Subject: Survey drone for our field range

Hello,

We sell measuring equipment to surveyors and crop advisers and have our products made under contract. We now need a folding quadcopter that carries our twin-lens multispectral camera on a three-axis gimbal. Expect 20,000 a year. It is a premium product: reliability comes before price. Our dealers do the repairs with ordinary tools.

The camera is fixed: 85 mm long, 80 wide and 100 high, with lenses that stand 44 mm out, and 550 g in all. It takes 20 W at 13.6 V. Each side has four M2.5 threads on a 33 mm square, centred 24 mm behind the front. It must look all round, from straight down to 20 degrees above the horizon, and stay level while the aircraft banks 30 degrees. It must also be free to move while the aircraft stands on flat ground.

Some customers will hang other equipment under the nose, so allow 2.7 kg of payload in all, gimbal included, at no more than 9 kg of takeoff mass. At that mass we need 25 minutes of hover.

One person unfolds it and changes its batteries in the field, in thin gloves and without tools. Folded, without camera, landing gear and propellers, it must fit a case of 500 x 500 x 300 mm inside. One failed battery must not bring it down, and it must refuse to start with a battery unlocked.

It works in rain and dust, so IP45. It must survive a hard landing at three times its weight on one corner of its landing gear.

It has to see obstacles on all six sides, and know its position to a few centimetres and its heading without trusting a compass.

Regards,
Product manager, field instruments

## Design

**What 9 kg asks of the rotors**

At 9 kg each of four rotors carries 9 x 9.81 / 4 = 22 N in hover. I want about 1.7 times that for gusts and climbing, so 38 N sizes the arms and motors. The landing case is 3 x 9 x 9.81 = 265 N on one skid's end.

Hover time sets the propeller. At 533 mm I estimate 0.67 N m at 3,000 rpm, which is 210 W a rotor. With 85 % efficiency and 40 W for electronics the aircraft draws about 1,030 W. Two packs of 274 Wh, nine tenths used, then last 29 minutes. Propellers of 450 mm would need about 18 % more rotor power and give 24 minutes, which fails. Six smaller rotors would survive a dead motor, but add two arms to fold and two motors to pay for. I stay with four, so a lost motor is a lost aircraft. Its fall could kill someone, and that stays open: the manual must forbid flight over people, and the buyer must say whether that is enough or a parachute has to be added.

The motor is a direct-drive outrunner with a 60 x 9 mm stator and 130 rpm per volt. That makes 0.073 N m per ampere, so the controller's 16 A limit gives about 1.15 N m. Thrust grows with speed squared: 3,900 rpm gives 22 x 1.3² = 37 to 38 N. An 8 mm shaft runs in two 688 bearings, and a collar on it passes the lift into the lower one.

The motors hang under the arm tips. That leaves the tops free for antennas that no blade sweeps past, and puts each speed controller in the tip, on a fin of the motor mount.

**Arms that pass each other**

Front and rear motors stand about 595 mm apart on each side, which leaves some 60 mm between the propeller discs. Arms that long must overlap when folded. If all four folded flat they would meet beside the body. So I roll the rear hinges by 24 degrees: the rear arms swing forward and up, and cross the front ones with about 43 mm between axes. The rear pair folds first.

Each arm is a 22 x 20 mm carbon tube. Where it leaves the knuckle, 38 N at 271 mm is 10.3 N m, and on a section modulus of 331 mm³ that is 31 MPa. Stiffness and handling set this tube, not strength.

A hinge pin alone would rattle. A moulded sleeve therefore runs on an M32 x 2 thread on the knuckle and wedges a 5 degree cone over the root's nose. 7 mm of travel, three and a half turns, frees the arm. A latch would be quicker, but would leave play as it wears. Disc springs in the hinge hold a folded arm: 440 N on each side at 4.6 mm radius and a friction of 0.2 gives 0.8 N m, while a rear arm of some 0.45 kg asks at most about 0.5 N m with the aircraft level. Carried on its side, it asks up to 0.5 / sin 24° = 1.2 N m and can swing out, so the folded arms still need a strap.

**Two packs, one handle**

A single pack can't meet the failure rule. Two packs slide onto rails on the body's flanks, and ideal diodes join them on one bus. Hover takes 20 to 22 A, and each pack is fused at 60 A, so the fuse lets either one land the aircraft alone. Its cells must then give 22 / 5.9 = 3.7 times their capacity per hour; their discharge rating has yet to be specified.

One handle lies across both packs. Two sprung buttons in its ends must be pinched by 3 mm, against 5.4 N, before it turns. Their teeth sit in notches of the tail cover. At 1.5 N m on the handle each tooth takes about 73 N. A magnet in the handle and a switch behind the cover tell the flight controller whether it is shut. There is no wired stop button; a stick command stops the motors.

**A camera that clears everything**

The farthest corner of the camera lies about 80 mm from the crossing of the roll and tilt axes. I put that crossing 90 mm above the ground and 82 mm below the cap of the pan joint, so the camera clears both at any angle, though the cap by only about 2 mm. The 10 mm left below suits flat ground, not long grass.

Taking the body as uniform, the centre of mass lies 5 mm behind the tilt axis: 5.4 N x 5 mm = 0.027 N m, against 0.06 N m from a direct drive 34 mm across. Gears would add backlash to the picture. Camera and yoke overhang the roll motor by an estimated 0.6 N m, so an axle carries that into a further bearing behind the motor. A slip ring serves the pan axis. Roll and tilt have hard stops 5 degrees past their ranges, because their leads run straight through. The tilt's leads twist most on the way down, by 125 degrees at the stop; the 55 degrees at the upper stop ask no more of them.

Four bored silicone balls isolate the gimbal, and two slack lanyards catch it if they tear. This mount is for the 0.93 kg of gimbal and camera. Heavier payloads must go straight to the frame's four nose screws, undamped.

**Landing gear**

Each leg splays 25 degrees to a skid 326 mm long; the skids stand 378 mm apart. The landing load on a skid's end bends the leg by about 48 N m at its socket. The leg tube then sees about 145 MPa, and 18 N m of twist adds 28 MPa of shear. The twist needs plies at 45 degrees, and the tube's layup isn't settled. A keyed plug and a winged collar let each leg come off by hand.

**How it is made**

20,000 a year pays for moulds and dies. The frame, arm roots, leg sockets, motor mounts and gimbal arms are die-cast A380, machined only where something fits or screws in. Magnesium would be lighter, but corrodes where paint is chipped in wet fields. The body's covers are PC-ABS with 1.8 mm walls, and antenna housings are polycarbonate, which radio passes. Sleeves, collars and blades are PA6-GF30. Sheet parts are stamped 5052, and knuckles, leg plugs and gimbal couplings are turned 6061. Motors' active parts, gimbal drives, cells, sensors, tubes and connectors are bought.

Foam gaskets squeezed by a third close the lid and belly. Cooling air leaves downward through meshed vents over the packs. The motors stay open and drain, so the boards beside them must be varnished, which the model doesn't say yet.

**Leads, assembly and service**

A power pair, a signal lead and one or two antenna cables pass behind each hinge pin and through the tube; folding draws 13 mm from a slack loop in the frame. Each motor pod is soldered and tested first, and its plugs then go through the arm into the open frame. The deck with its power board follows, then upper shell, boards, sensors, tail, propellers, legs and gimbal. Lid and belly close last, before the packs and handle. A dealer reaches the upper boards through the lid's eight screws and the power board's plugs through the belly's six, and can change a whole pod. To change the power board, the deck must come off.

**Check against the brief**

- Payload and takeoff mass: missed, by my estimate. My budget is 6.3 kg of aircraft plus 2.7 kg, exactly 9 kg. Adding up the pieces, I estimate 7.8 kg with camera against the budgeted 7.23, partly through the aluminium castings. Full payload then means about 9.6 kg, or 2.1 kg of payload at 9 kg. The aircraft must lose 0.6 kg first, and not from the castings alone, which I put at only 1.3 kg in all. The packs can give at most 0.3 kg: 25 minutes take 1,030 x 25 / 60 / 0.9 = 477 of their 548 Wh, and their cells weigh 2.4 kg. Where the rest comes off has to be worked out.
- Hover: 29 minutes estimated at 9 kg; to be tested.
- Camera movement: partly missed. Pan 320 degrees each way, tilt 120 down to 50 up and roll 45 each way, clear of flat ground throughout, meet each demand by itself. The tilt goes 20 + 30 = 50 degrees up because the aircraft may lean 30 degrees toward the view; with only 30 the camera would then just reach the horizon. But at some headings a leg crosses the picture even in level flight, and so do propellers from about 10 degrees up; in such a lean the belly does too, looking aft. Clearing legs, propellers and belly from the view has no cheap cure, so a question to the buyer: may the pilot turn the aircraft instead?
- Camera mounting: met; both tilt flanges have its 33 mm square of M2.5 screws, centred 24 mm behind the front.
- Camera supply: not shown. At 13.6 V the camera's 1.5 A and three gimbal motors at their 0.8 A peak take 3.9 of 4 A; the draw of the gimbal's sensor and board and the voltage lost in leads and slip ring have to be worked out.
- Case: met, about 430 x 440 x 250 mm. The propellers must come off, two screws each; folded blades reach some 240 mm from the motors' axes.
- Field handling: no tools for arms, legs, camera or packs, but missed for the propellers, whose screws need a key after travel in the case; gloves to be tested. The propeller hub must lock onto the motor bell by hand instead; a catch that gloves can work and that holds at 3,900 rpm has to be worked out and tested.
- One failed battery: the fuses allow it, the cells' rating is open; a landing on one pack is to be tested.
- Unlocked battery: the handle switch prevents a start; that it closes only once the teeth have clicked home is to be tested.
- IP45: to be tested, the meshed vents above all.
- Hard landing: not shown for the leg tube until its layup is chosen; the pin may dent the plug's slot, and the moulded tee at the skid takes 265 N x 163 mm = 43 N m; to be tested by drops.
- Obstacles: a stereo pair and an infrared range sensor face each of six sides; range to be tested.
- Position and heading: two satellite antennas stand about 650 mm apart on the rear arms; centimetres also need correction data, whose source has to be chosen; accuracy to be tested.
- Repair: hex keys and a cross-head driver fit every screw; bonded arms and welded packs are changed whole. To be tried by a dealer.
- Price: not costed.

The model below still lacks the saving of 0.6 kg, the hand-locked hub, the strap for the folded arms, the boards' varnish, the leg tube's layup and the cells' discharge rating. All of these hold up its release.

design.py (build123d, millimetres) builds the pieces and their assembly, and ends with product, the parts list, where each made piece names the folder of its shop programs. Its other words: bodies: what moves as one, the first standing still; joins: how the copies of a body hold; joints: a tree, each at 0 in the pose drawn; stops: copies that meet at the end of a range; springs: their two ends; cables: drawn only; order: each copy with the way it comes from, and how far; show: about six seconds of the product at work; yearly: how many are made in a year; spec: the ratings, loads, sizes and flows of such a product; drives: what moves each axis; tools: tool points with their payload; balances: it walks, flies, swims or balances. Part 1 of 4:

FILE: design.py
"""Folding survey quadcopter with a twin-lens camera on a three-axis gimbal. X points forward, Y left, Z up."""

from functools import cache
from math import asin, atan2, copysign, cos, degrees, dist, hypot, radians, sin, tan

from build123d import *


def sind(angle):
    return sin(radians(angle))


def cosd(angle):
    return cos(radians(angle))


def tand(angle):
    return tan(radians(angle))


def pairs(*points):
    """Each place on the left and on the right."""
    return [(x, side * y) for x, y in points for side in (1, -1)]


def both(*points):
    """A symmetric outline from its left half, given from front to rear."""
    return [*points, *[(x, -y) for x, y in reversed(points)]]


def polar(radius, angle):
    return radius * cosd(angle), radius * sind(angle)


# ---- Lower body; the body's pieces are drawn at their height above the floor
BELLY_Z, CHINE_Z, RIM_Z, DECK_Z = 250, 263, 286, 288
FRAME_FRONT, FRAME_REAR, FRAME_HALF, FRAME_WALL, CHINE = 134, -127, 63, 2, 4.5
HATCH = (-98, 38, -46, 46)
HATCH_SCREWS = pairs((-85, 52), (-35, 52), (35, 52))
BRACKET_SCREWS = pairs((55, 52), (118, 32))
COLUMNS = HATCH_SCREWS + BRACKET_SCREWS  # tapped from both ends
LEG_COLUMNS, BEAM_W, BEAM_RIB, BEAM_TOP = pairs((0, 57.5)), 9, 3.6, 259  # a beam across the hatch and the deck above tie the two leg seats together
WALL, COVE = 1.8, 0.9  # of the covers, and the radius in their inside corners
SHUT_OFF = 3.5  # lean of the edges along which the halves of a mould shut on each other
GASKET_GAP, GASKET_T = 1.35, 2  # closed-cell foam
SEAL_CORD, SEAL_SEAT, SOCKET_FOAM = 0.6, 0.46, 3  # under the lid's screws and round the battery sockets
BELLY_FACE = BELLY_Z - GASKET_GAP - WALL
POWER_SCREWS, POWER_Z = pairs((-74, 32), (30, 32)), 278
SHELL_SCREWS = [(-92, 0), (-45, 0), (25, 0), *pairs((72, 45))]
HARNESS_WINDOW = (45, 55, -9, 9)

# ---- Upper body
BAND_Z, SEAM_Z, TOP_Z, SHELL_DRAFT = 384, 401, 409, 1.5
NOSE_X = 133
BAND = both((NOSE_X, 43), (98, 65.5), (-103, 65.5), (-121, 57))
NOSE = both(*BAND[:2], (75, 65.5), (42, 43))
SPINE_REAR, SPINE_HALF, TAIL_X, TAIL_H = -106, 13.5, -118, BAND_Z - DECK_Z - 2 * COVE
FLOOR_Z, TRAY_Z = DECK_Z + WALL, BAND_Z + WALL
LID_SCREWS, LID_POSTS = pairs((-86, 58.5), (-30, 58.5), (36, 58.5)), pairs((91, 51))
LID_SEAT = SEAM_Z + GASKET_GAP + 2
EYE_Z, NOSE_EYE_Z, PILOT_Z, STUD_Z = 394, 382, 360, 322
SIDE_EYE_X, TOP_EYE_X, BELLY_EYE_X, BELLY_RANGE_X, BEACON_X = 5, -98, -88, -48, -16
SIDE_BASE, END_BASE, BELLY_BASE = 120, 96, 76  # between the cameras of a stereo pair
SIDE_EYE_Y, NOSE_EYE_X, TAIL_EYE_X = 66.5, NOSE_X + 1, -122
EYE_D, RANGE_D, RANGE_PITCH, LAMP_D, BEACON_D, PILOT_D, MODULE_L = 10, 8, 11, 13, 18, 14, 12
BAR_W, BAR_H, BAR_T, BAR_HOLE, EYE_BARREL = 12, 4, 1.2, 6, 8
POD_R, POD_BORE, POD_FRONT = 12, 20, NOSE_X - 2
BEZEL_SEAT_T, JAMB_W = 1.3, 1.2
TOP_LAMPS, BELLY_LAMPS = pairs((TOP_EYE_X, 26)), pairs((-72, 25))
PORTS, SCOOPS, SCOOP_DEEP = pairs((7, 42)), pairs((104, 17)), 2.6
VENTS, VENT_PITCH = pairs((2.5, 42)), 9  # the cooling air leaves downward, in the gap over each pack
CORE_X, CORE_Z, CORE_SCREWS = 86, 296, pairs((70, 26), (102, 26))
BOARD_T, CHIP_T, PAD_T, SINK_GAP, SINK_BASE, SINK_H, FAN_PITCH = 1.6, 2.2, 1.0, 3, 2.5, 20, 32
UPPER_BOARD_Z, FLIGHT_SCREWS, RECEIVER_SCREWS = 391, pairs((-21, 30), (29, 30)), pairs((-76, 26), (-42, 26))
INERTIAL_X, COMPASS_X = -10, 90

# ---- Batteries and their handle
PACK_Y, PACK_Z, PACK_FRONT, PACK_HALF, PACK_W, PACK_LID, PACK_WALL = 14, 336, 41, 45, 56, 2, 1.6
PACK_SHOULDER, PACK_FACE = 49, (-109, 21, -38, 38)
PACK_PLAY = 0.5  # over a pack that lies on its rails
PLUG_Z, PACK_BOARD_X, SOCKET_X, SOCKET_W, SOCKET_H, SOCKET_SCREW = 12, 23, 48.5, 20, 64, 7
CELLS, CELL_H, CELL_PITCH, CELL_FOAM = (-109, 19, -37, 37), 50, 6.2, 7
HANDLE_L, HANDLE_W, HANDLE_H, HANDLE_PLATE = 56, 20, 10.8, 1.5
BUTTON_X, BUTTON_W, BUTTON_PROUD, BUTTON_TRAVEL, BUTTON_STEM = 20, 10, 3.5, 3, 3.4
TOOTH, TOOTH_W, TRACK_R, TRACK_FLOOR = (8.4, 11.4), 5, 9.2, 3.3
SPRING_D, SPRING_WIRE, SPRING_COILS, SPRING_L, SPRING_FREE, SPRING_Z = 4.5, 0.45, 8, 13, 18, 5.9  # 3.4 N at rest and 5.4 N pressed
SHOULDER_L, SHOULDER_THREAD = 8, 4  # the screw that the handle and each blade turn on
TAIL_SCREWS, TAIL_SEAT, LOCK_SENSOR = [(0, 38), (0, -38)], -6, (-7, 6)

# ---- Arms; x runs along the arm from the frame's corner and y is the way it folds
ARM_Z = 270
FRONT_CORNER, FRONT_HEADING, FRONT_REACH = (115, 52.4), 59.5, 353
REAR_CORNER, REAR_HEADING, REAR_REACH, REAR_ROLL = (-112, 52), 125, 315, 24
FOLD = 105
PIN_X, PIN_Y, PIN_D, PIN_SEAT = 27, 3, 6, 16.6
ROOT_W, ROOT_H, ROOT_BASE, ROOT_L, ROOT_NOSE, SPIGOT_D = 36, 36, 4, 40, 52, 12.5
ROOT_WELLS, WELL_D, WELL_FLOOR = pairs((7, 6)), 3.5, 16.6
ROOT_SCREWS = pairs((6.4, 6.4), (-6.4, 6.4))
POCKET_FLOOR, HORN_Y, BED_RELIEF = -5.5, 6, 0.35
EAR_R, EAR_HALF, EAR_ROOT, FLAT_END, BUSH_D = 6.5, 10.5, 34, 47.5, 8
BUSH_FLANGE, SHIM_T, DISC_SPRING_H = 1, 0.3, 0.75
CHEEK = EAR_HALF + BUSH_FLANGE + SHIM_T + DISC_SPRING_H
TUBE_START, COLLAR_X, COLLAR_END, TUBE_PIN_X, RING_X, KNUCKLE_END, LAND_D = 50, 54, 65, 68, 77.5, 82, 29
SLEEVE_X, SLEEVE_RIM, SLEEVE_END, SLEEVE_RIBS = 46, 73, 86, 12
SLEEVE_THREAD, SLEEVE_PITCH, SLEEVE_TRAVEL, TAKE_UP, NOSE_ANGLE = 32, 2, 7, 1.5, 5
TUBE_D, TUBE_BORE, TUBE_SHORT, PEG_X, PEG_HOLE = 22, 20, 6, -26, 3
LINER_BORE, LEAD_GRIP = 17, (-54, -44)  # a grommet in the liner takes the leads' pull before their soldered ends

# ---- Arm tips; z is the motor's axis, from the underside of its mount
TUBE_Z, LEAN, CANT = 27, 4, 3
DISC_R, DISC_T, SPLIT = 32.5, 3, 0.3
CLAMP_SCREWS, CLAMP_EAR = pairs((-33, 15.5), (-19, 15.5)), 7
MOTOR_SCREWS = [polar(17.5, 90 * k) for k in range(4)]
PHASE_HOLE, PHASE_HOLE_D = (11.3, 8.8), 6.4
FIN, FIN_TOP = (21, 25.3, -9, 9), 49  # carries the speed controller's heat away
CONTROLLER_SCREWS, LAMP_SCREWS = [(0, 19), (0, 42)], [(0, 10), (0, 35)]  # up the fin
TOWER = both((33.5, 8.5), (26, 16), (4.5, 16))
TOWER_FOOT, TOWER_TOP, MAST_TOP, TOWER_WALL = -20.5, 30, 93, 1.6
MAST, MAST_FOOT, MAST_FOOT_Z = both((29, 4), (25, 8), (11, 8)), both((32, 6.5), (26, 12.5), (7.5, 12.5)), 37
TOWER_SCREWS, TOWER_EAR, GUARD_Y = pairs((15, 19.5)), 4, 7.5
LENS_W, LENS_H, CAP_X, CAP_R, CAP_H, TRAY_H = 11, 37, 20, 25, 38, 6
MOTOR_D, STATOR_D, STACK, STACK_Z, SHAFT_D, COIL_R, COIL_L = 67, 60, 9, -10, 8, 22.3, 6.4
BEARING_D, BEARING_W, BEARING_PRESS, BEARING_ZS = 16, 5, 0.016, (-3, -16)  # 688
BASE_FLANGE, BELL_TOP, BELL_SEAT = 5, -17, -22
SHAFT_PRESS, CAPACITOR_Z, CAPACITOR_L, CAPACITOR_PITCH = 0.06, 10.5, 16.5, 10.2
BELL_WINDOWS = [polar(22, 60 * k) for k in range(6)]

# ---- Propellers, 533 mm across
HUB_T, BLADE_ROOM, HUB_PLATE_T, BLADE_PIVOT, PILLAR_D = 4, 6, 2, 20, 6.5
HUB_SCREWS = pairs((0, 10))
EYE_R, EYE_T, NECK, WASHER_T = 8.5, 4.5, 22, 0.8
BLADE_Z = BELL_SEAT - HUB_T - WASHER_T - EYE_T / 2
# from the pivot: distance, leading edge (y, z), chord, pitch angle, thickness
BLADE_ROWS = [(40, 13, 2.5, 33, 16, 4.3), (65, 18, 4, 51, 21, 4.2), (100, 17, 4, 48, 18.5, 3.9), (140, 14, 3.5, 40, 14, 3.3),
              (180, 10.5, 3, 31, 11.5, 2.7), (220, 6.5, 3, 22, 9.5, 2.1), (246.5, 0, 3, 11, 8.5, 1.5)]
BLADE_FOLD = round(degrees(atan2(HUB_SCREWS[0][1], -BLADE_PIVOT) - asin((EYE_R + PILLAR_D / 2) / hypot(BLADE_PIVOT, HUB_SCREWS[0][1]))), 1)
PROPELLER_ANGLES = (30, 15, 125, 165)

# ---- Legs; z runs up the leg from where its axis meets the frame
SKID_Y, SKID_Z, SKID_L, SKID_D, SPLAY, LEG_L = 189, 13, 326, 20, 25, 298
LEG_SEAT_Y, LEG_FLANGE, LEG_FLANGE_HALF = 63.5, 3, 27
LEG_SCREWS = [(x, z) for x in (21.5, -21.5) for z in (281, 267)]
SOCKET_END, SOCKET_MOUTH, SOCKET_FLOOR, KEY_Z, PLUG_D, LEG_THREAD = -44, -56, -32, -37, 22, 28
LEG_TUBE_TOP, LEG_TUBE_END = SOCKET_MOUTH - 3, 14

# ---- Nose mount and gimbal; x from the pan axis
PAN_X, PAN_SET = 138, -7
SHEET_T, BEND_R, BEND_K, WING = 2.5, 2.5, 0.38, 45
BRACKET_BEND, PLATE_BEND, PLATE_Z, STRUT_W = 36, 32, 226, 7.5
BRACKET_Z = BELLY_Z - SHEET_T
BEND_L = radians(WING) * (BEND_R + BEND_K * SHEET_T)
DAMPERS, DAMPER_NECK = [(56, 48), (-56, 40)], 6.6  # x, and how far down the wing
DAMPER_L = (BRACKET_BEND - PLATE_BEND) * sind(WING) + (BRACKET_Z - PLATE_Z) * cosd(WING) - SHEET_T
DAMPER_SHIFT = (BRACKET_BEND - PLATE_BEND) * cosd(WING) - (BRACKET_Z - PLATE_Z) * sind(WING)
STAY_Y, STAY_W, STAY_T, STAY_FOOT_X, STAY_SCREW_Z, STAY_BENDS = 31, 8, 1.5, 171, 277, (32, 59)
SOCKET_SCREWS = [polar(14, 45 + 90 * k) for k in range(4)]
COUPLING_Z, COUPLING_THREAD, COUPLING_KEY, HEAD_Z, HEAD_FLOOR = 214, 46, (-19.8, 0), 199, 3
GIMBAL_D, GIMBAL_L, GIMBAL_THREAD, CUP_D, CUP_FLOOR, CUP_HOLE = 34, 12, 4.4, 30, 3, 18
GIMBAL_SCREWS = pairs((4.5, 11.2), (-4.5, 11.2))
GIMBAL_BOARD_SCREWS = [(11.5, 0), (-11.5, 0)]
GIMBAL_SPACER = 6.5
HOLLOW_D, HOLLOW_END = 6, 0.5  # a gimbal motor's hollow shaft, which ends short of its mounting face
ROLL_BOSS_D, ROLL_BOSS_H, ROLL_AXLE_BORE, ROLL_LEAD_R = 19.6, 12, 4.3, 11.9
ROLL_SWING, TILT_DOWN, TILT_UP = 45, 120, 50
OVERTRAVEL, STOP_CUTTER = 5, 2.5  # hard stops, so many degrees past each range, keep roll and tilt from winding up their leads
ROLL_COLLAR_D, ROLL_COLLAR, ROLL_NOTCH_R, ROLL_RIB_R, ROLL_RIB_HALF = 12.5, (0.5, 6.5), 4.1, 4.5, 20
TILT_PIN_D, TILT_PIN_L, TILT_PIN_R, TILT_PIN_PROUD, TILT_GROOVE_DEPTH = 2, 5, 14.8, 2, 1.6
GIMBAL_BOARD_Z, CONTACT_Z = HEAD_Z + HEAD_FLOOR + GIMBAL_SPACER, COUPLING_Z + 3
PAN_SEAT, PAN_CUP, ROLL_Z, ROLL_SEAT, ROLL_CUP, TILT_X = HEAD_Z - GIMBAL_L, 174, 90, -80, -104, 14
PAN_ARM_HALF, YOKE_HALF, YOKE_OUT, COVER_T = 10, 9, 63, 0.8
CAMERA_FRONT, CAMERA_REAR, CAMERA_W, CAMERA_H, CAMERA_SOCKET = 24, -61, 80, 100, 3
LENSES = [(20, 4), (-20, 4)]
FLANGE_SCREWS = pairs((16.5, 16.5), (-16.5, 16.5))
GIMBAL_SENSOR_X, CONTACT_Y, GROMMET_X, GROMMET_D = -33, 7, 112, 12
LANYARD_EYE, DETENT_Z, SLIP_RING_Z = 0.6, PLATE_Z - 2.6, PAN_SEAT - 1
YOKE_BACK, YOKE_IN = ROLL_SEAT + GIMBAL_L - TILT_X, CAMERA_W / 2 + SHEET_T + GIMBAL_L

X, Y, Z = Vector(1, 0, 0), Vector(0, 1, 0), Vector(0, 0, 1)
SIDES = (1, -1)


# ======== Sketches and features


def shape(points, radius=0):
    with BuildSketch() as sketch:
        turn = sum(a[0] * b[1] - b[0] * a[1] for a, b in zip(points, [*points[1:], points[0]]))
        Polygon(*(points if turn > 0 else points[::-1]), align=None)
        if radius:
            fillet(sketch.vertices(), radius)
    return sketch.sketch


def corners(x0, x1, y0, y1):
    return [(x1, y0), (x1, y1), (x0, y1), (x0, y0)]


def rect(x0, x1, y0, y1, radius=0):
    return shape(corners(x0, x1, y0, y1), radius)


def rects(width, height, places=((0, 0),), radius=0):
    with BuildSketch() as sketch:
        with Locations(*places):
            RectangleRounded(width, height, radius) if radius else Rectangle(width, height)
    return sketch.sketch


def discs(diameter, places=((0, 0),)):
    with BuildSketch() as sketch:
        with Locations(*places):
            Circle(diameter / 2)
    return sketch.sketch


def bar(start, end, width):
    """A strip with round ends between two centres."""
    with BuildSketch() as sketch:
        with Locations((Vector(start) + Vector(end)) / 2):
            SlotCenterToCenter(dist(start, end), width, rotation=degrees(atan2(end[1] - start[1], end[0] - start[0])))
    return sketch.sketch


def sector(inner, outer, half, radius):
    """Part of a ring, to an angle on each side of x, with rounded corners."""
    with BuildSketch() as sketch:
        with BuildLine():
            for r, angle in ((inner, -half), (outer, half)):
                CenterArc((0, 0), r, -half, 2 * half)
                Line(polar(inner, angle), polar(outer, angle))
        make_face()
        fillet(sketch.vertices(), radius)
    return sketch.sketch


def inset(points, depth):
    """An anticlockwise outline with every side moved inward."""
    moved = []
    for before, here, after in zip([points[-1], *points], points, [*points[1:], points[0]]):
        a, b = (Z.cross(Vector(q) - Vector(p)).normalized() for p, q in ((before, here), (here, after)))
        moved.append(tuple(Vector(here) + (a + b) * (depth / (1 + a.dot(b))))[:2])
    return moved


def prism(sketch, start, end, draft=0, on=Plane.XY):
    """The sketch extruded between two heights over a plane; with draft it narrows toward the end."""
    solids = [solid for face in sketch.faces() for solid in extrude(face, abs(end - start), dir=Z, taper=draft, mode=Mode.PRIVATE).solids()]
    return [on.location * Pos(0, 0, start) * (solid if end > start else solid.mirror(Plane.XY)) for solid in solids]


def pad(sketch, start, end, draft=0, on=Plane.XY):
    add(prism(sketch, start, end, draft, on))


def pocket(sketch, start, end, draft=0, on=Plane.XY):
    add(prism(sketch, start, end, draft, on), mode=Mode.SUBTRACT)


def stack(*rows):
    """A ruled loft through (height, sketch) rows."""
    return Solid.make_loft([Pos(0, 0, z) * sketch.face().outer_wire() for z, sketch in rows], ruled=True)


def coved(room, end):
    """The room in a moulding, with the edges of its lowest (0) or highest (-1) face rounded."""
    return room.fillet(COVE, room.edges().group_by(Axis.Z)[end])


def turned(profile, on=Plane.XY):
    """A (radius, height) outline revolved about a plane's normal."""
    return on.location * Solid.revolve(Plane.XZ * shape(profile).face(), 360, Axis.Z)


def hole(at, along, d, depth, **more):
    return {"at": tuple(at), "along": tuple(along), "d": d, "depth": depth, **more}


PITCH = {2: 0.4, 2.5: 0.45, 3: 0.5}


def tapped(at, along, size, depth):
    return hole(at, along, size - PITCH[size], depth + 4.5 * PITCH[size], tap=size, tap_depth=depth)


def drill(holes):
    bores = []
    for h in holes:
        r, deep = h.get("ream", h["d"]) / 2, h["depth"]
        mouth = [(r, h["tap_depth"]), (h["tap"] / 2, h["tap_depth"]), (h["tap"] / 2, -0.3)] if "tap" in h else [(r, -0.3)]
        bores.append(turned([(0, -0.3), (0, deep), (r, deep - 0.6 * r), *mouth], Plane(h["at"], z_dir=h["along"])))
    add(bores, mode=Mode.SUBTRACT)


def point(place, x=0, y=0, z=0):
    return (place * Pos(x, y, z)).position


def way(place, direction):
    return point(place, *direction) - place.position


def facing(origin, normal, x_dir):
    """A place whose z points along the normal."""
    return Plane(origin, x_dir, normal).location


def spots(places, z=0, on=Location(), down=False):
    return [on * Pos(x, y, z) * Rot(180 * down, 0, 0) for x, y in places]


# ======== Where the arms, legs and sensors stand


class Arm:
    """One arm's places. hand is 1 where it folds anticlockwise, seen from above; its rotor then turns clockwise."""

    def __init__(self, name, corner, heading, reach, roll, side, hand, propeller):
        self.name, self.side, self.hand, self.reach = name, side, hand, reach
        self.corner = Pos(corner[0], side * corner[1], ARM_Z) * Rot(0, 0, side * heading)
        self.roll = roll if hand > 0 else 180 - roll
        self.root = self.corner * Rot(self.roll, 0, 0)
        self.pin = self.root * Pos(PIN_X, PIN_Y) * Rot(0 if hand > 0 else 180, 0, 0)
        self.tip = self.corner * Pos(reach, 0) * Rot(-CANT * hand, 0, 0)
        self.motor = self.tip * ON_TUBE.inverse()
        self.spin = propeller - side * heading
        self.rotor = self.motor * Rot(0, 0, self.spin)
        self.blades = [self.rotor * Rot(0, 0, turn) * Pos(BLADE_PIVOT, 0, BLADE_Z) for turn in (0, 180)]


ON_TUBE = Pos(0, 0, TUBE_Z) * Rot(0, LEAN, 0)
ARMS = [
    Arm("front left", FRONT_CORNER, FRONT_HEADING, FRONT_REACH, 0, 1, 1, PROPELLER_ANGLES[0]),
    Arm("front right", FRONT_CORNER, FRONT_HEADING, FRONT_REACH, 0, -1, -1, PROPELLER_ANGLES[1]),
    Arm("rear left", REAR_CORNER, REAR_HEADING, REAR_REACH, REAR_ROLL, 1, -1, PROPELLER_ANGLES[2]),
    Arm("rear right", REAR_CORNER, REAR_HEADING, REAR_REACH, REAR_ROLL, -1, 1, PROPELLER_ANGLES[3]),
]
FIN_INNER = facing((FIN[0], 0, DISC_T), (-cosd(1), 0, sind(1)), -Y)
FIN_OUTER = facing((FIN[1], 0, DISC_T), (cosd(1), 0, sind(1)), Y)
LENS_FACE = facing((TOWER[0][0], 0, TOWER_FOOT), (cosd(1), 0, sind(1)), Y)
LEG = Pos(0, SKID_Y, SKID_Z) * Rot(SPLAY, 0, 0) * Pos(0, 0, LEG_L)
LEGS = [LEG, Rot(0, 0, 180) * LEG]
LEG_SEAT = Plane(LEG.inverse() * facing((0, LEG_SEAT_Y, 0), Y, -X))
PACKS = [facing((0, side * PACK_Y, PACK_Z), Y * side, X) for side in SIDES]
TAIL = facing((TAIL_X, 0, PACK_Z), -X, -Y)
SIDE_EYES = [facing((SIDE_EYE_X, side * SIDE_EYE_Y, EYE_Z), Y * side, X) for side in SIDES]
NOSE_EYES, TAIL_EYES = facing((NOSE_EYE_X, 0, NOSE_EYE_Z), X, Y), facing((TAIL_EYE_X, 0, EYE_Z), -X, Y)
TOP_EYES, BELLY_EYES = facing((TOP_EYE_X, 0, TOP_Z), Z, Y), facing((BELLY_EYE_X, 0, BELLY_FACE), -Z, Y)
BELLY_RANGE = facing((BELLY_RANGE_X, 0, BELLY_FACE), -Z, Y)
PAN = Pos(PAN_X, 0) * Rot(0, 0, PAN_SET)
TILT = PAN * Pos(TILT_X, 0, ROLL_Z)


def apart(distance):
    return [(distance / 2, 0), (-distance / 2, 0)]


# ======== Body


def frame_outline(grow=0):
    """The frame in plan; each corner is square to its arm and stands out by grow."""
    def cross(corner, heading, x=None, y=None):
        level = corner[0] * cosd(heading) + corner[1] * sind(heading) + grow
        return (x, (level - x * cosd(heading)) / sind(heading)) if y is None else ((level - y * sind(heading)) / cosd(heading), y)

    front, rear = (FRONT_CORNER, FRONT_HEADING), (REAR_CORNER, REAR_HEADING)
    return both(cross(*front, x=FRAME_FRONT), cross(*front, y=FRAME_HALF), cross(*rear, y=FRAME_HALF), cross(*rear, x=FRAME_REAR))


STAY_FACE = facing((FRAME_FRONT - (RIM_Z - STAY_SCREW_Z) * tand(1), 0, STAY_SCREW_Z), (cosd(1), 0, -sind(1)), Y)
FRAME_TOP_HOLES = [tapped((x, y, RIM_Z), -Z, 2.5, 7) for x, y in COLUMNS + LEG_COLUMNS]
FRAME_BELLY_HOLES = [tapped((x, y, BELLY_Z), Z, 2.5, 7) for x, y in COLUMNS]
FRAME_SIDE_HOLES = [
    *[hole(arm.root.position, way(arm.root, -X), SPIGOT_D + 0.1, 11.5) for arm in ARMS],
    *[tapped(point(arm.root, 0, y, z), way(arm.root, -X), 3, 8) for arm in ARMS for y, z in ROOT_SCREWS],
    *[tapped((x, side * LEG_SEAT_Y, z), -Y * side, 3, 7.5) for side in SIDES for x, z in LEG_SCREWS],
    *[tapped(point(STAY_FACE, side * STAY_Y), way(STAY_FACE, -Z), 2.5, 6) for side in SIDES],
]


def make_centre_frame(cast=False):
    """Die-cast tray that carries arms, legs and nose mount."""
    plan, lean = frame_outline(), (RIM_Z - CHINE_Z) * tand(1)
    floor = BELLY_Z + FRAME_WALL
    seats = [(arm.corner * Pos(0, 0, -ARM_Z), 17) for arm in ARMS] + [(Rot(0, 0, 90 * side) * Pos(LEG_SEAT_Y, 0), LEG_FLANGE_HALF) for side in SIDES]
    reach = LEG_COLUMNS[0][1]
    with BuildPart() as beam:  # its rib rises to a knee at each leg
        pad(rects(BEAM_RIB, 2 * reach), floor - 0.5, RIM_Z - 4, 1.3)
        pocket(shape([(reach, RIM_Z - 3), (-reach, RIM_Z - 3), (-34, BEAM_TOP), (34, BEAM_TOP)]), -BEAM_W, BEAM_W, on=Plane.YZ)
    with BuildPart() as frame:
        add(stack((BELLY_Z, shape(inset(plan, CHINE), 2)), (CHINE_Z, shape(inset(plan, lean), 2)), (RIM_Z, shape(plan, 2))))
        add(stack((floor, shape(inset(plan, CHINE + 1.3), 2)), (CHINE_Z, shape(inset(plan, FRAME_WALL + 2 * lean), 2)),
                  (RIM_Z, shape(inset(plan, FRAME_WALL), 2))), mode=Mode.SUBTRACT)
        for place, half in seats[:4]:  # pads for the arm roots
            add(place * stack((BELLY_Z, rect(-6.2, 0.3, -half, half)), (RIM_Z, rect(-5, 0.95, -half + 1, half - 1))) & place * prism(rect(-9, -0.8, -30, 30), BELLY_Z, RIM_Z)[0])
            add(place * stack((BELLY_Z, rect(-5, 0.3, -half, half)), (CHINE_Z, rect(-1.2, 0.55, -half - 0.25, half + 0.25)), (RIM_Z, rect(-1, 0.95, -half - 0.7, half + 0.7))))
        for place, half in seats[4:]:  # pads and ribs for the leg sockets
            add(place * stack((BELLY_Z, rect(-5.5, 0.3, -half, half)), (CHINE_Z, rect(-1.7, 0.55, -half - 0.25, half + 0.25)), (RIM_Z, rect(-1.5, 0.95, -half - 0.7, half + 0.7))))
            for x in (LEG_SCREWS[0][0], 0, -LEG_SCREWS[0][0]):
                add(place * stack((floor - 0.5, rect(-6.2, -1, x - 3.8, x + 3.8)), (RIM_Z, rect(-5, -1, x - 2.8, x + 2.8))))
        for side in SIDES:  # ribs for the stays' screws
            y = side * STAY_Y
            add(stack((floor - 0.5, rect(FRAME_FRONT - 5.8, FRAME_FRONT - 4.8, y - 3.6, y + 3.6)), (CHINE_Z, rect(FRAME_FRONT - 5.4, FRAME_FRONT - 1.2, y - 3.2, y + 3.2)),
                      (RIM_Z, rect(FRAME_FRONT - 4.6, FRAME_FRONT - 1, y - 2.5, y + 2.5))))
        pad(discs(6.8, COLUMNS + LEG_COLUMNS), floor - 0.5, RIM_Z, 1.3)
        for x, y in HATCH_SCREWS[2:]:  # webs from the wall to the columns beside the legs
            add(stack(*[(z, rect(x - half, x + half, y, copysign(FRAME_HALF - inside, y))) for z, half, inside in ((floor - 0.5, 1.7, 5), (CHINE_Z, 1.45, 1.5), (RIM_Z, 1, 1.2))]))
        pad(rects(2.6, 100, [(BRACKET_SCREWS[0][0], 0), (90, 0)]), floor - 0.5, floor + 6, 3)
        for start, end in ((HATCH[0], -BEAM_W / 2), (BEAM_W / 2, HATCH[1])):
            pocket(rect(start, end, *HATCH[2:], 6), floor + 0.1, BELLY_Z - 0.1, 3)
        add(beam.part)
        pocket(discs(GROMMET_D + 0.15, [(GROMMET_X, 0)]), floor, BELLY_Z, 3)
        if not cast:
            for place, half in seats:
                pocket(rect(0, 3, -half - 2, half + 2), BELLY_Z - 1, RIM_Z + 1, on=Plane(place))
            drill(FRAME_TOP_HOLES + FRAME_BELLY_HOLES + FRAME_SIDE_HOLES)
    return frame.part


def rails(y, width):
    return rects(PACK_FRONT - TAIL_X - 6, width, pairs(((PACK_FRONT + TAIL_X) / 2, y)), 0.4 * width)


SOCKET_Y = PACK_Y + PLUG_Z
SOCKET_FEET = pairs((SOCKET_X, SOCKET_Y + SOCKET_SCREW), (SOCKET_X, SOCKET_Y - SOCKET_SCREW))


def make_deck():
    """Closes the frame; the batteries slide on its rails and the power board hangs under it."""
    with BuildPart() as deck:
        pad(shape(frame_outline(), 2), RIM_Z, DECK_Z, 2)
        for y in (PACK_Y + PACK_LID + 1.1, 45):  # these carry the pack level with its connector
            pad(rails(y, 1.6), DECK_Z, PACK_Z - PACK_HALF + (y - 0.8 - PACK_Y - PACK_LID) * tand(1), 1)
        pad(rails(PACK_Y - 1, 1.4), DECK_Z, PACK_Z - PACK_HALF - 0.2, 1)
        pad(discs(6, POWER_SCREWS), RIM_Z, POWER_Z, 1)
        pad(discs(6, SHELL_SCREWS), RIM_Z, POWER_Z + 2, 1)
        pad(rects(1.4, 90, [(x, 0) for x in (-60, -20, 10, 88)]), RIM_Z, RIM_Z - 4, 1)
        pocket(discs(2.35, POWER_SCREWS), POWER_Z, RIM_Z + 0.6, 0.5)
        pocket(discs(2.35, SHELL_SCREWS), DECK_Z, POWER_Z, 0.5)
        for opening in (discs(2.9, COLUMNS + LEG_COLUMNS + SOCKET_FEET), rect(*HARNESS_WINDOW, 2), rects(11.6, 5, pairs((SOCKET_X, SOCKET_Y)), 2)):
            pocket(opening, RIM_Z, DECK_Z)
    return deck.part


def eye_holes(place, base):
    """Countersunk seats for a stereo pair."""
    for x, _ in apart(base):
        r = EYE_D / 2 + 0.1
        add(turned([(0, -6), (r, -6), (r + 0.06, -0.6), (r + 1.6, 1.6), (0, 1.6)], Plane(place * Pos(x, 0))), mode=Mode.SUBTRACT)


def range_holes(place):
    pocket(discs(RANGE_D + 0.3, apart(RANGE_PITCH)), 2, -6, 0.6, Plane(place))


def shell_body(wall=0):
    """Sensor band, nose tower and spine, or with wall the room in them."""
    drop = (SEAM_Z - BAND_Z - wall) * tand(SHELL_DRAFT)
    narrow = (BAND_Z - DECK_Z) * tand(1)
    top, foot = SPINE_REAR + wall, SPINE_REAR + 1.5 * wall
    half = SPINE_HALF - wall
    return [*prism(shape(inset(BAND, wall), 6 - wall), SEAM_Z, BAND_Z + wall, SHELL_DRAFT),
            *prism(shape(inset(NOSE, wall + drop), 6 - wall - drop), BAND_Z + wall, DECK_Z + wall, SHELL_DRAFT),
            stack((DECK_Z + wall, rect(foot, 52, narrow - half, half - narrow)), (BAND_Z + wall, rect(top, 52, -half, half)))]


LOUVRES = [(y, z) for y in (-15, 15) for z in range(298, 334, 6)]
CURB, DRAIN_H = 3, 0.9
STUDS = [(43, STUD_Z), (-43, STUD_Z)]
SOCKET_WALL = Plane(Pos(0, 0, DECK_Z) * Plane.YZ.location)


def socket_outline(grow=0, y=0):
    """A battery socket from behind, with its draft."""
    foot, top = SOCKET_W / 2 + grow, SOCKET_H + grow
    head = foot - top * tand(0.6)
    return shape([(y - foot, 0), (y + foot, 0), (y + head, top), (y - head, top)])


def shell_linings():
    """Where the nose's wall thickens inward: a leaning jamb round each battery socket, and a backing for the seat of each camera bezel"""
    grow = 2 / 3 * SOCKET_FOAM + JAMB_W
    top = DECK_Z + SOCKET_H + grow
    head = NOSE[3][0] + WALL + (SEAM_Z - top) * tand(SHELL_DRAFT) + 0.3
    wedge = prism(shape([(PACK_FRONT, DECK_Z), (head + (top - DECK_Z) * tand(SHUT_OFF), DECK_Z), (head, top), (PACK_FRONT, top)]), -FRAME_HALF, FRAME_HALF, on=Plane.XZ)[0]
    jambs = [wedge & prism(socket_outline(grow, side * SOCKET_Y), PACK_FRONT, CORE_X, on=SOCKET_WALL)[0] for side in SIDES]
    foot, reach = NOSE_EYE_Z - 70, POD_R + 2
    x = POD_FRONT - BEZEL_SEAT_T - (NOSE_EYE_Z - foot) * tand(0.6)
    return jambs + [prism(rect(x, NOSE_X + 2, y - reach - 1, y + reach + 1), foot, NOSE_EYE_Z + reach, 0.6)[0] for y, _ in apart(END_BASE)]


def shell_room():
    band, nose, spine = shell_body(WALL)
    with BuildPart() as room:
        add([nose, spine])
        uprights = room.edges().filter_by(lambda edge: edge.center().X < SPINE_REAR + 2 * WALL and edge.center().Z < BAND_Z)
        fillet(room.edges().group_by(Axis.Z)[0] + uprights, COVE)
        extrude(nose.faces().sort_by()[-1], COVE, taper=-SHELL_DRAFT)
        add(coved(band, 0))
        add(shell_linings(), mode=Mode.SUBTRACT)
    return room.part


def shell_coves():
    """Behind the packs the spine and the nose run into each other and into the band with a radius"""
    _, nose, spine = shell_body()
    with BuildPart() as coves:
        add([nose, spine])
        pad(shape(inset(BAND, -2 * COVE)), BAND_Z, TRAY_Z)
        roots = coves.faces().filter_by(Plane.XY).sort_by()[1].inner_wires()[0].edges()
        uprights = coves.edges().filter_by(lambda edge: NOSE[3][0] < edge.center().X < SOCKET_X and abs(edge.center().Y) < SPINE_HALF)
        fillet(roots + uprights, COVE)
        add(prism(shape(inset(BAND, WALL / 2)), DECK_Z, TRAY_Z), mode=Mode.INTERSECT)
    return coves.part


def make_upper_shell():
    """One tub: nose tower, the spine between the batteries and the sensor band over them."""
    with BuildPart() as shell:
        add([*shell_body()[:2], shell_coves()])
        for place in SIDE_EYES:
            pad(bar(*apart(SIDE_BASE + 4), 13.6), -2, 1, 8, Plane(place))
            pad(bar((79, 0), (91, 0), 5), -2.5, 3.5, 12, Plane(Pos(0, 0, NOSE_EYE_Z - EYE_Z) * place))  # bumper
        pad(discs(13.6, apart(END_BASE)), -2, 0.4, 8, Plane(TAIL_EYES))
        for y, _ in apart(END_BASE):
            add(turned([(0, 101), (POD_R + 0.7, 101), (POD_R, POD_FRONT), (0, POD_FRONT)], Plane((0, y, NOSE_EYE_Z), z_dir=X)))
        pad(discs(11, STUDS), NOSE_X - 15, NOSE_X, 7, Plane.YZ)
        pad(discs(PILOT_D + 6, [(0, PILOT_Z)]), POD_FRONT, NOSE_X, 20, Plane.YZ)
        add(shell_room(), mode=Mode.SUBTRACT)
        pad(rails(PACK_Y + PACK_LID + 1.1, 1.6), BAND_Z, PACK_Z + PACK_HALF + PACK_PLAY, 1)
        # bosses for the lid and the boards
        for places, d, core, foot, top in ((LID_SCREWS, 5.2, 1.8, TRAY_Z, SEAM_Z + GASKET_GAP), (CORE_SCREWS, 6, 2.35, FLOOR_Z, CORE_Z),
                                           (FLIGHT_SCREWS + RECEIVER_SCREWS, 4.8, 1.8, TRAY_Z, UPPER_BOARD_Z)):
            pad(discs(d, places), foot, top, 0.7)
            pocket(discs(core, places), top, max(top - 10, foot - 0.6), 0.5)
        pad(discs(6.2, TAIL_SCREWS), TAIL_X - SPINE_REAR, TAIL_SEAT, 1, Plane(TAIL))
        pad(shape(inset(corners(*HARNESS_WINDOW), -1.6), 1), FLOOR_Z, FLOOR_Z + CURB, 1)  # keeps spray from the louvres out of the frame
        for x, y in LID_POSTS:
            post = Plane((x, y, 0))
            add(turned([(0, FLOOR_Z), (7.6, FLOOR_Z), (5.6, 393), (2.5, 393), (2.4, SEAM_Z + GASKET_GAP), (0, SEAM_Z + GASKET_GAP)], post))
            add(turned([(0, DECK_Z), (6, DECK_Z), (4, 391.4), (0, 391.4)], post), mode=Mode.SUBTRACT)
        pocket(discs(1.8, LID_POSTS), SEAM_Z + GASKET_GAP, 393, 0.5)
        # openings
        for place, base in ((SIDE_EYES[0], SIDE_BASE), (SIDE_EYES[1], SIDE_BASE), (TAIL_EYES, END_BASE)):
            eye_holes(place, base)
            range_holes(place)
        range_holes(NOSE_EYES)
        pocket(discs(POD_BORE, apart(END_BASE)), POD_FRONT - NOSE_EYE_X + 3, -32, 0.7, Plane(NOSE_EYES))
        pocket(discs(2 * POD_R + 0.6, apart(END_BASE)), 0, POD_FRONT - NOSE_EYE_X, 2, Plane(NOSE_EYES))
        pocket(discs(PILOT_D + 0.3, [(0, PILOT_Z)]), NOSE_EYE_X, NOSE_X - 5, 0.6, Plane.YZ)
        pocket(discs(4, STUDS), NOSE_X, NOSE_X - 2.4, 1, Plane.YZ)
        pocket(rects(26, 3, LOUVRES, 1), NOSE_X, NOSE_X - 7, 1, Plane.YZ)
        pocket(discs(2.4, TAIL_SCREWS) + discs(3, [LOCK_SENSOR]), TAIL_SEAT, TAIL_X - SPINE_REAR - 4, 0.6, Plane(TAIL))
        for side in SIDES:
            pocket(socket_outline(2 / 3 * SOCKET_FOAM, side * SOCKET_Y), PACK_FRONT, SOCKET_X + 7.3, on=SOCKET_WALL)
        pocket(rect(*HARNESS_WINDOW, 2), FLOOR_Z + CURB, DECK_Z, 1)
        pocket(rects(4, DRAIN_H, [(y, FLOOR_Z + DRAIN_H / 2) for y, _ in apart(40)]), NOSE_X, NOSE_X - 7, on=Plane.YZ)  # drains
        pocket(rects(6, 9, [(x + VENT_PITCH * (k - 2.5), y) for x, y in VENTS for k in range(6)], 1), BAND_Z, TRAY_Z)
        pocket(discs(3.2, SHELL_SCREWS), DECK_Z, FLOOR_Z)
        pocket(discs(2.9, BRACKET_SCREWS[2:]), DECK_Z, FLOOR_Z)
    return shell.part


def make_camera_bezel():
    r = EYE_D / 2 + 0.1
    with BuildPart() as bezel:
        add(turned([(r, 1.2), (8.4, 1.2), (8.5, -2), (POD_BORE / 2 - 0.2, -2), (POD_BORE / 2 - 0.12, 0), (POD_R, 0), (POD_R - 0.1, 1.5), (POD_R - 2.6, 3), (r + 0.4, 3)]))
    return bezel.part


def lid_body(wall=0):
    foot = SEAM_Z + GASKET_GAP
    crown = [(min(x, NOSE_X - 11 - wall / 2), y) for x, y in inset(BAND, 6.5 + wall / 2)]
    return stack((foot, shape(inset(BAND, wall), 6 - wall)), (foot + 2 - wall / 2, shape(inset(BAND, wall + 0.1), 6 - wall)), (TOP_Z - wall, shape(crown, 4)))


def scoops(grow=0):
    """Two shut recesses in the lid, which run out through its front slope and so drain."""
    return Sketch([Pos(x, y) * shape(inset(both((28, 7), (0, 10)), -grow), 2 + grow).face() for x, y in SCOOPS])


def make_top_cover():
    foot, screws = SEAM_Z + GASKET_GAP, LID_SCREWS + LID_POSTS
    with BuildSketch() as ribs:
        with Locations(*[(x, 0) for x in range(-120, 160, 16)]):
            Rectangle(170, 3.2, rotation=-25)
        add(rect(-72, 98, -30, 30, 6), mode=Mode.INTERSECT)
        add(discs(30, [(BEACON_X, 0)]), mode=Mode.SUBTRACT)
    with BuildPart() as cover:
        for x, y in screws:
            add(turned([(0, foot), (3.7, foot), (3.85, TOP_Z), (0, TOP_Z)], Plane((x, y, 0))))
        pad(scoops(WALL), TOP_Z, TOP_Z - SCOOP_DEEP - WALL, 2)
        add(lid_body(WALL / 2), mode=Mode.INTERSECT)
        add(lid_body() - lid_body(WALL))
        pad(Sketch([face for face in ribs.faces() if face.area > 25]), TOP_Z, TOP_Z + 0.6)
        pad(discs(26, [(BEACON_X, 0)]), TOP_Z, TOP_Z + 1, 30)
        pocket(rects(44, 12, pairs((-55, 42)), 2), TOP_Z, TOP_Z - 0.6, 10)
        pocket(scoops(), TOP_Z, TOP_Z - SCOOP_DEEP, 2)
        pocket(discs(4.9, screws), TOP_Z, LID_SEAT, 1)
        pocket(discs(3.7, screws), LID_SEAT, LID_SEAT - SEAL_SEAT)
        pocket(discs(2.4, screws), foot, LID_SEAT)
        eye_holes(TOP_EYES, END_BASE)
        range_holes(TOP_EYES)
        for opening in (discs(LAMP_D + 0.2, TOP_LAMPS), discs(BEACON_D + 0.2, [(BEACON_X, 0)]), rects(28, 9, PORTS, 3)):
            pocket(opening, TOP_Z + 1, TOP_Z - WALL)
    return cover.part


def make_port_cover():
    with BuildPart() as cover:
        pad(rects(38, 15, radius=5), 0, 1.4, 20)
        pad(rects(28.5, 9.5, radius=3.25), 0, -3, 1)
        pocket(rects(24, 5, radius=1.5), -3, 0, 2)
    return cover.part


def make_top_gasket():
    with BuildPart() as gasket:
        pad(shape(inset(BAND, 0.1), 5.9) - shape(inset(BAND, 3.2), 2.8), 0, GASKET_T)
    return gasket.part


def make_belly_gasket():
    with BuildPart() as gasket:
        pad(shape(inset(corners(*HATCH), -3.1), 9.1) - rect(*HATCH, 6), 0, GASKET_T)
    return gasket.part


def make_belly_cover():
    inside = BELLY_Z - GASKET_GAP
    with BuildPart() as cover:
        pad(shape(both((46, 56), (-96, 56), (-104, 50)), 4), inside, BELLY_FACE, 2)
        pad(discs(5.6, HATCH_SCREWS), inside, BELLY_Z, 2)
        pad(shape(inset(corners(*HATCH), 0.4), 5.6) - shape(inset(corners(*HATCH), 1.5), 4.5) - rects(BEAM_W + 13, 120), inside, BELLY_Z + 1.2)
        pad(discs(9.6, [(BELLY_EYE_X, 0)]), inside, BELLY_FACE + MODULE_L, 1)  # carries the stereo bar
        pocket(discs(6.6, [(BELLY_EYE_X, 0)]), BELLY_FACE + MODULE_L, inside, 1)
        pocket(rects(13, 28, [(BELLY_RANGE_X, 0)], 4), BELLY_FACE, BELLY_FACE + 0.5)
        pocket(rects(50, 3, [(8, y) for y in (-34, -27, -20, 20, 27, 34)], 1), BELLY_FACE, BELLY_FACE + 0.5)
        eye_holes(BELLY_EYES, BELLY_BASE)
        range_holes(BELLY_RANGE)
        for opening in (discs(2.9, HATCH_SCREWS), discs(LAMP_D + 0.2, BELLY_LAMPS), discs(BEACON_D + 0.2, [(BEACON_X, 0)])):
            pocket(opening, BELLY_FACE, BELLY_Z)
    return cover.part


BAR_SECTION = [(side * y, z) for side in SIDES for y, z in [(BAR_W / 2 - BAR_T, 0), (BAR_W / 2 - BAR_T, BAR_T - BAR_H), (BAR_W / 2, BAR_T - BAR_H), (BAR_W / 2, BAR_T)][::side]]


def bar_holes(base):
    return [hole((x, 0, BAR_T), -Z, BAR_HOLE, BAR_H) for x, _ in [(0, 0), *apart(base)]]


def stereo_bar(base):
    """A channel that keeps a pair of cameras in line by their spigots. It is held at its middle only, and they float in foam seals"""
    with BuildPart() as channel:
        pad(shape(BAR_SECTION), -(base + BAR_W) / 2, (base + BAR_W) / 2, on=Plane.YZ)
        drill(bar_holes(base))
    return channel.part


def make_side_stereo_bar():
    return stereo_bar(SIDE_BASE)


def make_end_stereo_bar():
    return stereo_bar(END_BASE)


def make_belly_stereo_bar():
    return stereo_bar(BELLY_BASE)


SINK_L = 40
SINK_HOLES = [*[hole((x - CORE_X, y, SINK_BASE), -Z, 3.2, 5) for x, y in CORE_SCREWS],
              *[tapped((x, y, SINK_H), -Z, 3, 7.5) for x, y in pairs(*[(x, FAN_PITCH / 2) for x, _ in apart(FAN_PITCH)])]]


def sink_section():
    """Fins that thin toward their tips; the two thick ones take the fan's screws"""
    fins = [(-FAN_PITCH / 2, 3), *[(y, 0.7) for y in (-8.4, -2.8, 2.8, 8.4)], (FAN_PITCH / 2, 3)]
    comb = [p for y, half in fins for p in ((y - half - 0.2, SINK_BASE), (y - half, SINK_H), (y + half, SINK_H), (y + half + 0.2, SINK_BASE))]
    return [(-30, 0), (-30, SINK_BASE), *comb, (30, SINK_BASE), (30, 0)]


def make_heat_sink():
    with BuildPart() as sink:
        pad(shape(sink_section()), -SINK_L / 2, SINK_L / 2, on=Plane.YZ)
        drill(SINK_HOLES)
    return sink.part


def handle_track():
    """The way of one button's tooth: a square notch that locks it, a smooth quarter circle, and a shallow rest that holds the handle open."""
    edge = -TOOTH_W / 2
    with BuildSketch() as track:
        add([discs(2 * TRACK_R), discs(11, [(0, 4.9)]), rect(0, 13, edge, 0.2 - edge)])
        add(rect(edge, 13, edge, 13), mode=Mode.INTERSECT)
        Circle(4, mode=Mode.SUBTRACT)
    return track.sketch

def make_tail_cover():
    """Ends the spine and carries the battery handle; z = 0 is its outer face."""
    deep = TAIL_X - SPINE_REAR
    with BuildPart() as cover:
        pad(rects(24, TAIL_H, radius=3), deep, 0, 1)
        add(coved(prism(rects(24 - 2 * WALL, TAIL_H - 2 * WALL, radius=1.5), deep, -WALL, 1)[0], -1), mode=Mode.SUBTRACT)
        pad(discs(9.4, TAIL_SCREWS), -WALL, TAIL_SEAT, 1)
        pad(rects(21, 24), -WALL, -TRACK_FLOOR, 1)
        pad(discs(8), -WALL, -7, 1)
        for turn in (0, 180):
            pocket(handle_track(), 0, -WALL, on=Plane(Rot(0, 0, turn)))
        pocket(discs(6.4, TAIL_SCREWS), 0, TAIL_SEAT + 2, 1)
        pocket(discs(3.2, TAIL_SCREWS), TAIL_SEAT, TAIL_SEAT + 2)
        pocket(discs(4.04), 0, -7, 0.52)
    return cover.part


HANDLE_ROOF, SPRING_X, SPRING_BED = HANDLE_H - 2, HANDLE_L / 2 - SPRING_L, SPRING_D / 2 + 0.25


def button_notches():
    half = BUTTON_W / 2 + 0.1
    foot = half + (HANDLE_ROOF - HANDLE_PLATE) * tand(SHUT_OFF)
    notch = shape([(-foot, HANDLE_PLATE), (foot, HANDLE_PLATE), (half, HANDLE_ROOF), (-half, HANDLE_ROOF)])
    return [solid for side in SIDES for solid in prism(notch, side * BUTTON_X, side * (HANDLE_L / 2 + 1), on=Plane.YZ)]


def make_battery_handle():
    """Lies across both packs. Thumb and finger pinch the buttons in its ends, and turn it a quarter turn by them."""
    bed = [(SPRING_X + x, y) for x, y in both((0, SPRING_BED), (1.8, SPRING_BED), (1.8, SPRING_BED + 1.4), (-1.6, SPRING_BED + 1.4))]
    cradle = stack((BUTTON_STEM + 0.2, shape(inset(bed, 0.06))), (HANDLE_ROOF, shape(bed)))
    with BuildPart() as handle:
        pad(rects(HANDLE_L, HANDLE_W, radius=6), HANDLE_PLATE, HANDLE_H, 2)
        chamfer(handle.edges().group_by(Axis.Z)[-1], 1)
        pocket(rects(HANDLE_L - 2 * WALL, HANDLE_W - 2 * WALL, radius=6 - WALL), HANDLE_PLATE, HANDLE_ROOF, 1)
        add(button_notches(), mode=Mode.SUBTRACT)
        pad(discs(10.4), HANDLE_ROOF, SHOULDER_L - 2, 1)
        pad(discs(8), HANDLE_ROOF, HANDLE_PLATE, 1)
        pad(discs(6.4, [LOCK_SENSOR]), HANDLE_ROOF, HANDLE_PLATE, 1)
        add([cradle.rotate(Axis.Z, turn) for turn in (0, 180)])  # one for each spring
        pocket(discs(7.5), HANDLE_H, SHOULDER_L - 0.2, 1)
        pocket(discs(4.2), HANDLE_PLATE, HANDLE_H)
        pocket(discs(4.2, [LOCK_SENSOR]), HANDLE_PLATE, HANDLE_PLATE + 2.2)  # for the magnet
        pocket(discs(3, [LOCK_SENSOR]), HANDLE_PLATE, HANDLE_ROOF, 1)
    return handle.part


def make_handle_plate():
    """Shuts the handle and bears on the packs; the ends of its slots stop the buttons"""
    slot = TOOTH[1] - TOOTH[0] + BUTTON_TRAVEL
    with BuildPart() as plate:
        pad(rects(HANDLE_L, HANDLE_W, radius=6), HANDLE_PLATE, 0, 2)
        chamfer(plate.edges().group_by(Axis.Z)[0], 0.6)  # rides up onto the packs
        pad(rects(8, 1, pairs(*[(x, HANDLE_W / 2 - WALL - 0.6) for x, _ in apart(34)])), HANDLE_PLATE, HANDLE_PLATE + 1)
        pocket(rects(slot, TOOTH_W + 0.3, apart(2 * TOOTH[1] - slot)) + discs(4.2), 0, HANDLE_PLATE)
    return plate.part


BUTTON_FOOT = HANDLE_PLATE + 0.05


def make_button():
    """Slides in the handle; its tooth reaches through the plate into the tail cover's track"""
    top, half = HANDLE_ROOF - 0.15, TOOTH_W / 2
    with BuildPart() as button:
        pad(rect(BUTTON_X, HANDLE_L / 2 + BUTTON_PROUD, -BUTTON_W / 2, BUTTON_W / 2, 1.5), BUTTON_FOOT, top, 1)
        pocket(rect(BUTTON_X - 1, SPRING_X + SPRING_L + 0.05, -SPRING_BED, SPRING_BED), top, BUTTON_STEM, 0.6)
        pad(rect(TOOTH[0], BUTTON_X + 1, -half, half), BUTTON_FOOT, BUTTON_STEM)
        pad(rect(*TOOTH, -half, half), BUTTON_FOOT, 0.1 - WALL, 0.6)
    return button.part


def make_button_spring():
    with BuildPart() as spring:
        pad(discs(SPRING_D) - discs(SPRING_D - 2 * SPRING_WIRE), 0, SPRING_L)
    return spring.part


def pack_rows(wall):
    """Height, outline and corner radius of the pack's rim, shoulder and face."""
    rim, slope = corners(TAIL_X, PACK_FRONT, -PACK_HALF, PACK_HALF), (PACK_SHOULDER - PACK_LID) * tand(1)
    return [(PACK_LID, inset(rim, wall), 4 - wall), (PACK_SHOULDER - 0.55 * wall, inset(rim, wall + slope), 4 - wall), (PACK_W - wall, inset(corners(*PACK_FACE), 0.3 * wall), 2)]


def pack_body(wall=0):
    return stack(*[(z, shape(outline, radius)) for z, outline, radius in pack_rows(wall)])


def pack_room():
    """All its corners have one radius, so that a knock finds no notch"""
    rows = pack_rows(PACK_WALL)
    with BuildPart() as room:
        add(stack(*[(z, shape(outline)) for z, outline, _ in rows]))
        fillet(room.edges() - room.edges().group_by(Axis.Z)[0], rows[0][2])
    return room.part


GAUGE_RUN = PACK_FRONT - (PACK_SHOULDER - PACK_LID) * tand(1) - PACK_FACE[1]
GAUGE = facing((PACK_FACE[1] + GAUGE_RUN / 2, 0, (PACK_W + PACK_SHOULDER) / 2), (PACK_W - PACK_SHOULDER, 0, GAUGE_RUN), Y)
PLUG_W, PLUG_FACE = 26, PACK_FRONT + 1 - GASKET_GAP


def plug_notch(play=0):
    return shape([(-PLUG_W / 2 - 0.6 + play, 0), (PLUG_W / 2 + 0.6 - play, 0), (PLUG_W / 2 + 0.1 - play, PLUG_Z + 6.1), (-PLUG_W / 2 - 0.1 + play, PLUG_Z + 6.1)])


def make_plug_seal():
    """Lies round the blades between plug and socket, and presses the pack against the handle"""
    with BuildPart() as seal:
        pad(rects(15, 26.4, radius=2) - rects(8.6, 20, radius=0.5), 0, GASKET_T)
    return seal.part


def make_battery_case():
    """z points away from the spine; the same pack fits either side."""
    with BuildPart() as case:
        add(pack_body())
        add(pack_room(), mode=Mode.SUBTRACT)
        pocket(rects(0.8, 2 * PACK_FACE[3] - 6, [(PACK_FACE[0] + 5, 0)]), PACK_W, PACK_W - 0.3)  # seam
        pocket(plug_notch(), PACK_FRONT - 4, PACK_FRONT + 1, on=Plane.YZ)
        pocket(rects(3, 8, [(GAUGE.position.X, 0)], 1), PACK_SHOULDER, PACK_W, 1)  # for the keypad's tail
    return case.part


def make_battery_lid():
    """Its edges stand out above and below the case and run behind the rails"""
    rim = corners(TAIL_X, PACK_FRONT, -PACK_HALF, PACK_HALF)
    half = PACK_Z - DECK_Z - PACK_PLAY
    with BuildPart() as lid:
        pad(rect(TAIL_X, PACK_FRONT, -half, half, 4) + rect(TAIL_X, 0, -half, half, 0.5), PACK_LID, 0, 2)
        pad(rects(2.2, 2.2, pairs((TAIL_X + 1.4, half - 1.4))), PACK_LID, PACK_LID + 3, 1)  # these lugs meet the rails' ends if the pack comes back to front
        pad(rects(1.6, 12, pairs((CELLS[0] - 0.9, 21), (CELLS[1] + 0.9, 21))), PACK_LID, PACK_LID + 8, 1)  # stop the cells lengthwise
        pad(shape(inset(rim, PACK_WALL + 0.15), 2.3) - shape(inset(rim, PACK_WALL + 1.3), 1.2), PACK_LID, PACK_LID + 2)
        pad(rect(PACK_FRONT - PACK_WALL - 0.4, PACK_FRONT - 0.1, -PLUG_W / 2, PLUG_W / 2), PACK_LID, PLUG_Z - 6.1, 1)
        pad(rects(1.4, 5, pairs((PACK_BOARD_X - 0.75, 36), (PACK_BOARD_X + BOARD_T + 0.75, 36))), PACK_LID, PACK_LID + 6, 0.5)
    return lid.part


# ======== Arms


def barrel_r(x):
    """The knuckle's taper, which beds in the root."""
    return 12.8 + (x - EAR_ROOT) * tand(1.3)


def nose_r(x):
    """The cone of the root's nose and of the sleeve's mouth."""
    return SLEEVE_THREAD / 2 + 0.05 + (ROOT_NOSE + TAKE_UP - x) * tand(NOSE_ANGLE)


def sleeve_r(x):
    """The sleeve's bore, which narrows from the thread's core by the mould's draft."""
    return SLEEVE_THREAD / 2 - 0.54 * SLEEVE_PITCH - (x - COLLAR_X) * tand(0.52)


FOLD_STOP = 12.6  # where the folded knuckle meets the root
POCKET_R, SPOT_D = 5.5, 9.2


def root_room(start=ROOT_BASE, end=ROOT_NOSE):
    """The half-round bed of the knuckle, open toward the fold. It touches only at its back, so that pin and cheeks carry the thrust."""
    near, far = barrel_r(start) + BED_RELIEF, barrel_r(end) + BED_RELIEF
    bed = turned([(0, start), (near, start), (far, end), (0, end)], Plane.YZ)
    return Pos(0, BED_RELIEF - 0.04) * bed.fuse(*prism(shape([(start, -near), (end, -far), (end, far), (start, near)]), 0, -ROOT_W, on=Plane.XZ))


def plug_way():
    """A slot across the root's spigot, through which the arm's finished lead passes with its plug"""
    return prism(rects(13.4, 6.2), ROOT_BASE, -2.5, 2, Plane.YZ)


def make_arm_root(cast=False):
    """A fork with a half-round, tapered nose for the sleeve."""
    w, h = ROOT_W / 2, ROOT_H / 2
    cone = [(nose_r(x), x) for x in (ROOT_NOSE, SLEEVE_X - TAKE_UP)]
    with BuildPart() as cheeks:  # the room between them as cast
        pad(rect(-w, w - 4, -CHEEK + 0.35, CHEEK - 0.35, 2), ROOT_L, ROOT_BASE, 1.5, Plane.YZ)
        pad(rect(0, w + 4, -CHEEK + 0.35, CHEEK - 0.35), ROOT_L, FOLD_STOP + POCKET_R, 1.5, Plane.YZ)
        pad(rects(50, 50), ROOT_L, ROOT_NOSE, on=Plane.YZ)
        add(root_room(), mode=Mode.INTERSECT)
    with BuildPart() as root:
        pad(shape(both((w, h - 8), (w - 8, h), (8 - w, h), (-w, h - 8)), 3), 0, ROOT_L, 1, Plane.YZ)
        nose = turned([(0, ROOT_NOSE), *cone, (cone[1][0] + 0.1, ROOT_L), (0, ROOT_L)], Plane.YZ)
        add(nose & prism(rect(-w, HORN_Y, -h, h), ROOT_L, ROOT_NOSE, 1, Plane.YZ)[0])
        pad(discs(SPIGOT_D), 0, -2.5, 2, Plane.YZ)
        add(cheeks.part, mode=Mode.SUBTRACT)
        pocket(discs(9.2), ROOT_BASE, -2.5, 2, Plane.YZ)
        add(plug_way(), mode=Mode.SUBTRACT)
        pocket(discs(3.6, ROOT_SCREWS), ROOT_BASE, 0, 2, Plane.YZ)
        if not cast:
            pocket(rect(FOLD_STOP, ROOT_L + 8, -CHEEK, CHEEK, POCKET_R), -POCKET_FLOOR, -ROOT_W, on=Plane.XZ)
            pocket(discs(PIN_D, [(PIN_X, PIN_Y)]), -h, h)
            for side in SIDES:
                pocket(discs(SPOT_D, [(PIN_X, PIN_Y)]), side * PIN_SEAT, side * h)
                pocket(discs(WELL_D, ROOT_WELLS), side * WELL_FLOOR, side * h)
    return root.part


KNUCKLE_START, CABLE_BORE, RING_GROOVE = PIN_X - EAR_R, 14, (26, 2.5)
KNUCKLE_BARREL = [(barrel_r(KNUCKLE_START), KNUCKLE_START), (barrel_r(COLLAR_X), COLLAR_X), (SLEEVE_THREAD / 2 - 1, COLLAR_X), (SLEEVE_THREAD / 2, COLLAR_X + 1)]
KNUCKLE_COLLAR = [(LAND_D / 2 - 1, KNUCKLE_END), (LAND_D / 2, KNUCKLE_END - 1), (LAND_D / 2, COLLAR_END + 1), (SLEEVE_THREAD / 2, COLLAR_END), KNUCKLE_BARREL[-1]]
KNUCKLE_BORE = [(TUBE_D / 2 + 0.6, KNUCKLE_END), (TUBE_D / 2 + 0.1, KNUCKLE_END - 0.5), (TUBE_D / 2 + 0.1, TUBE_START), (CABLE_BORE / 2, TUBE_START)]
KNUCKLE_HOLES = [hole((TUBE_PIN_X, 0, LAND_D / 2), -Z, PEG_HOLE, 6)]  # for the pin that sets the tube's twist
EAR_FILLET = 3.2
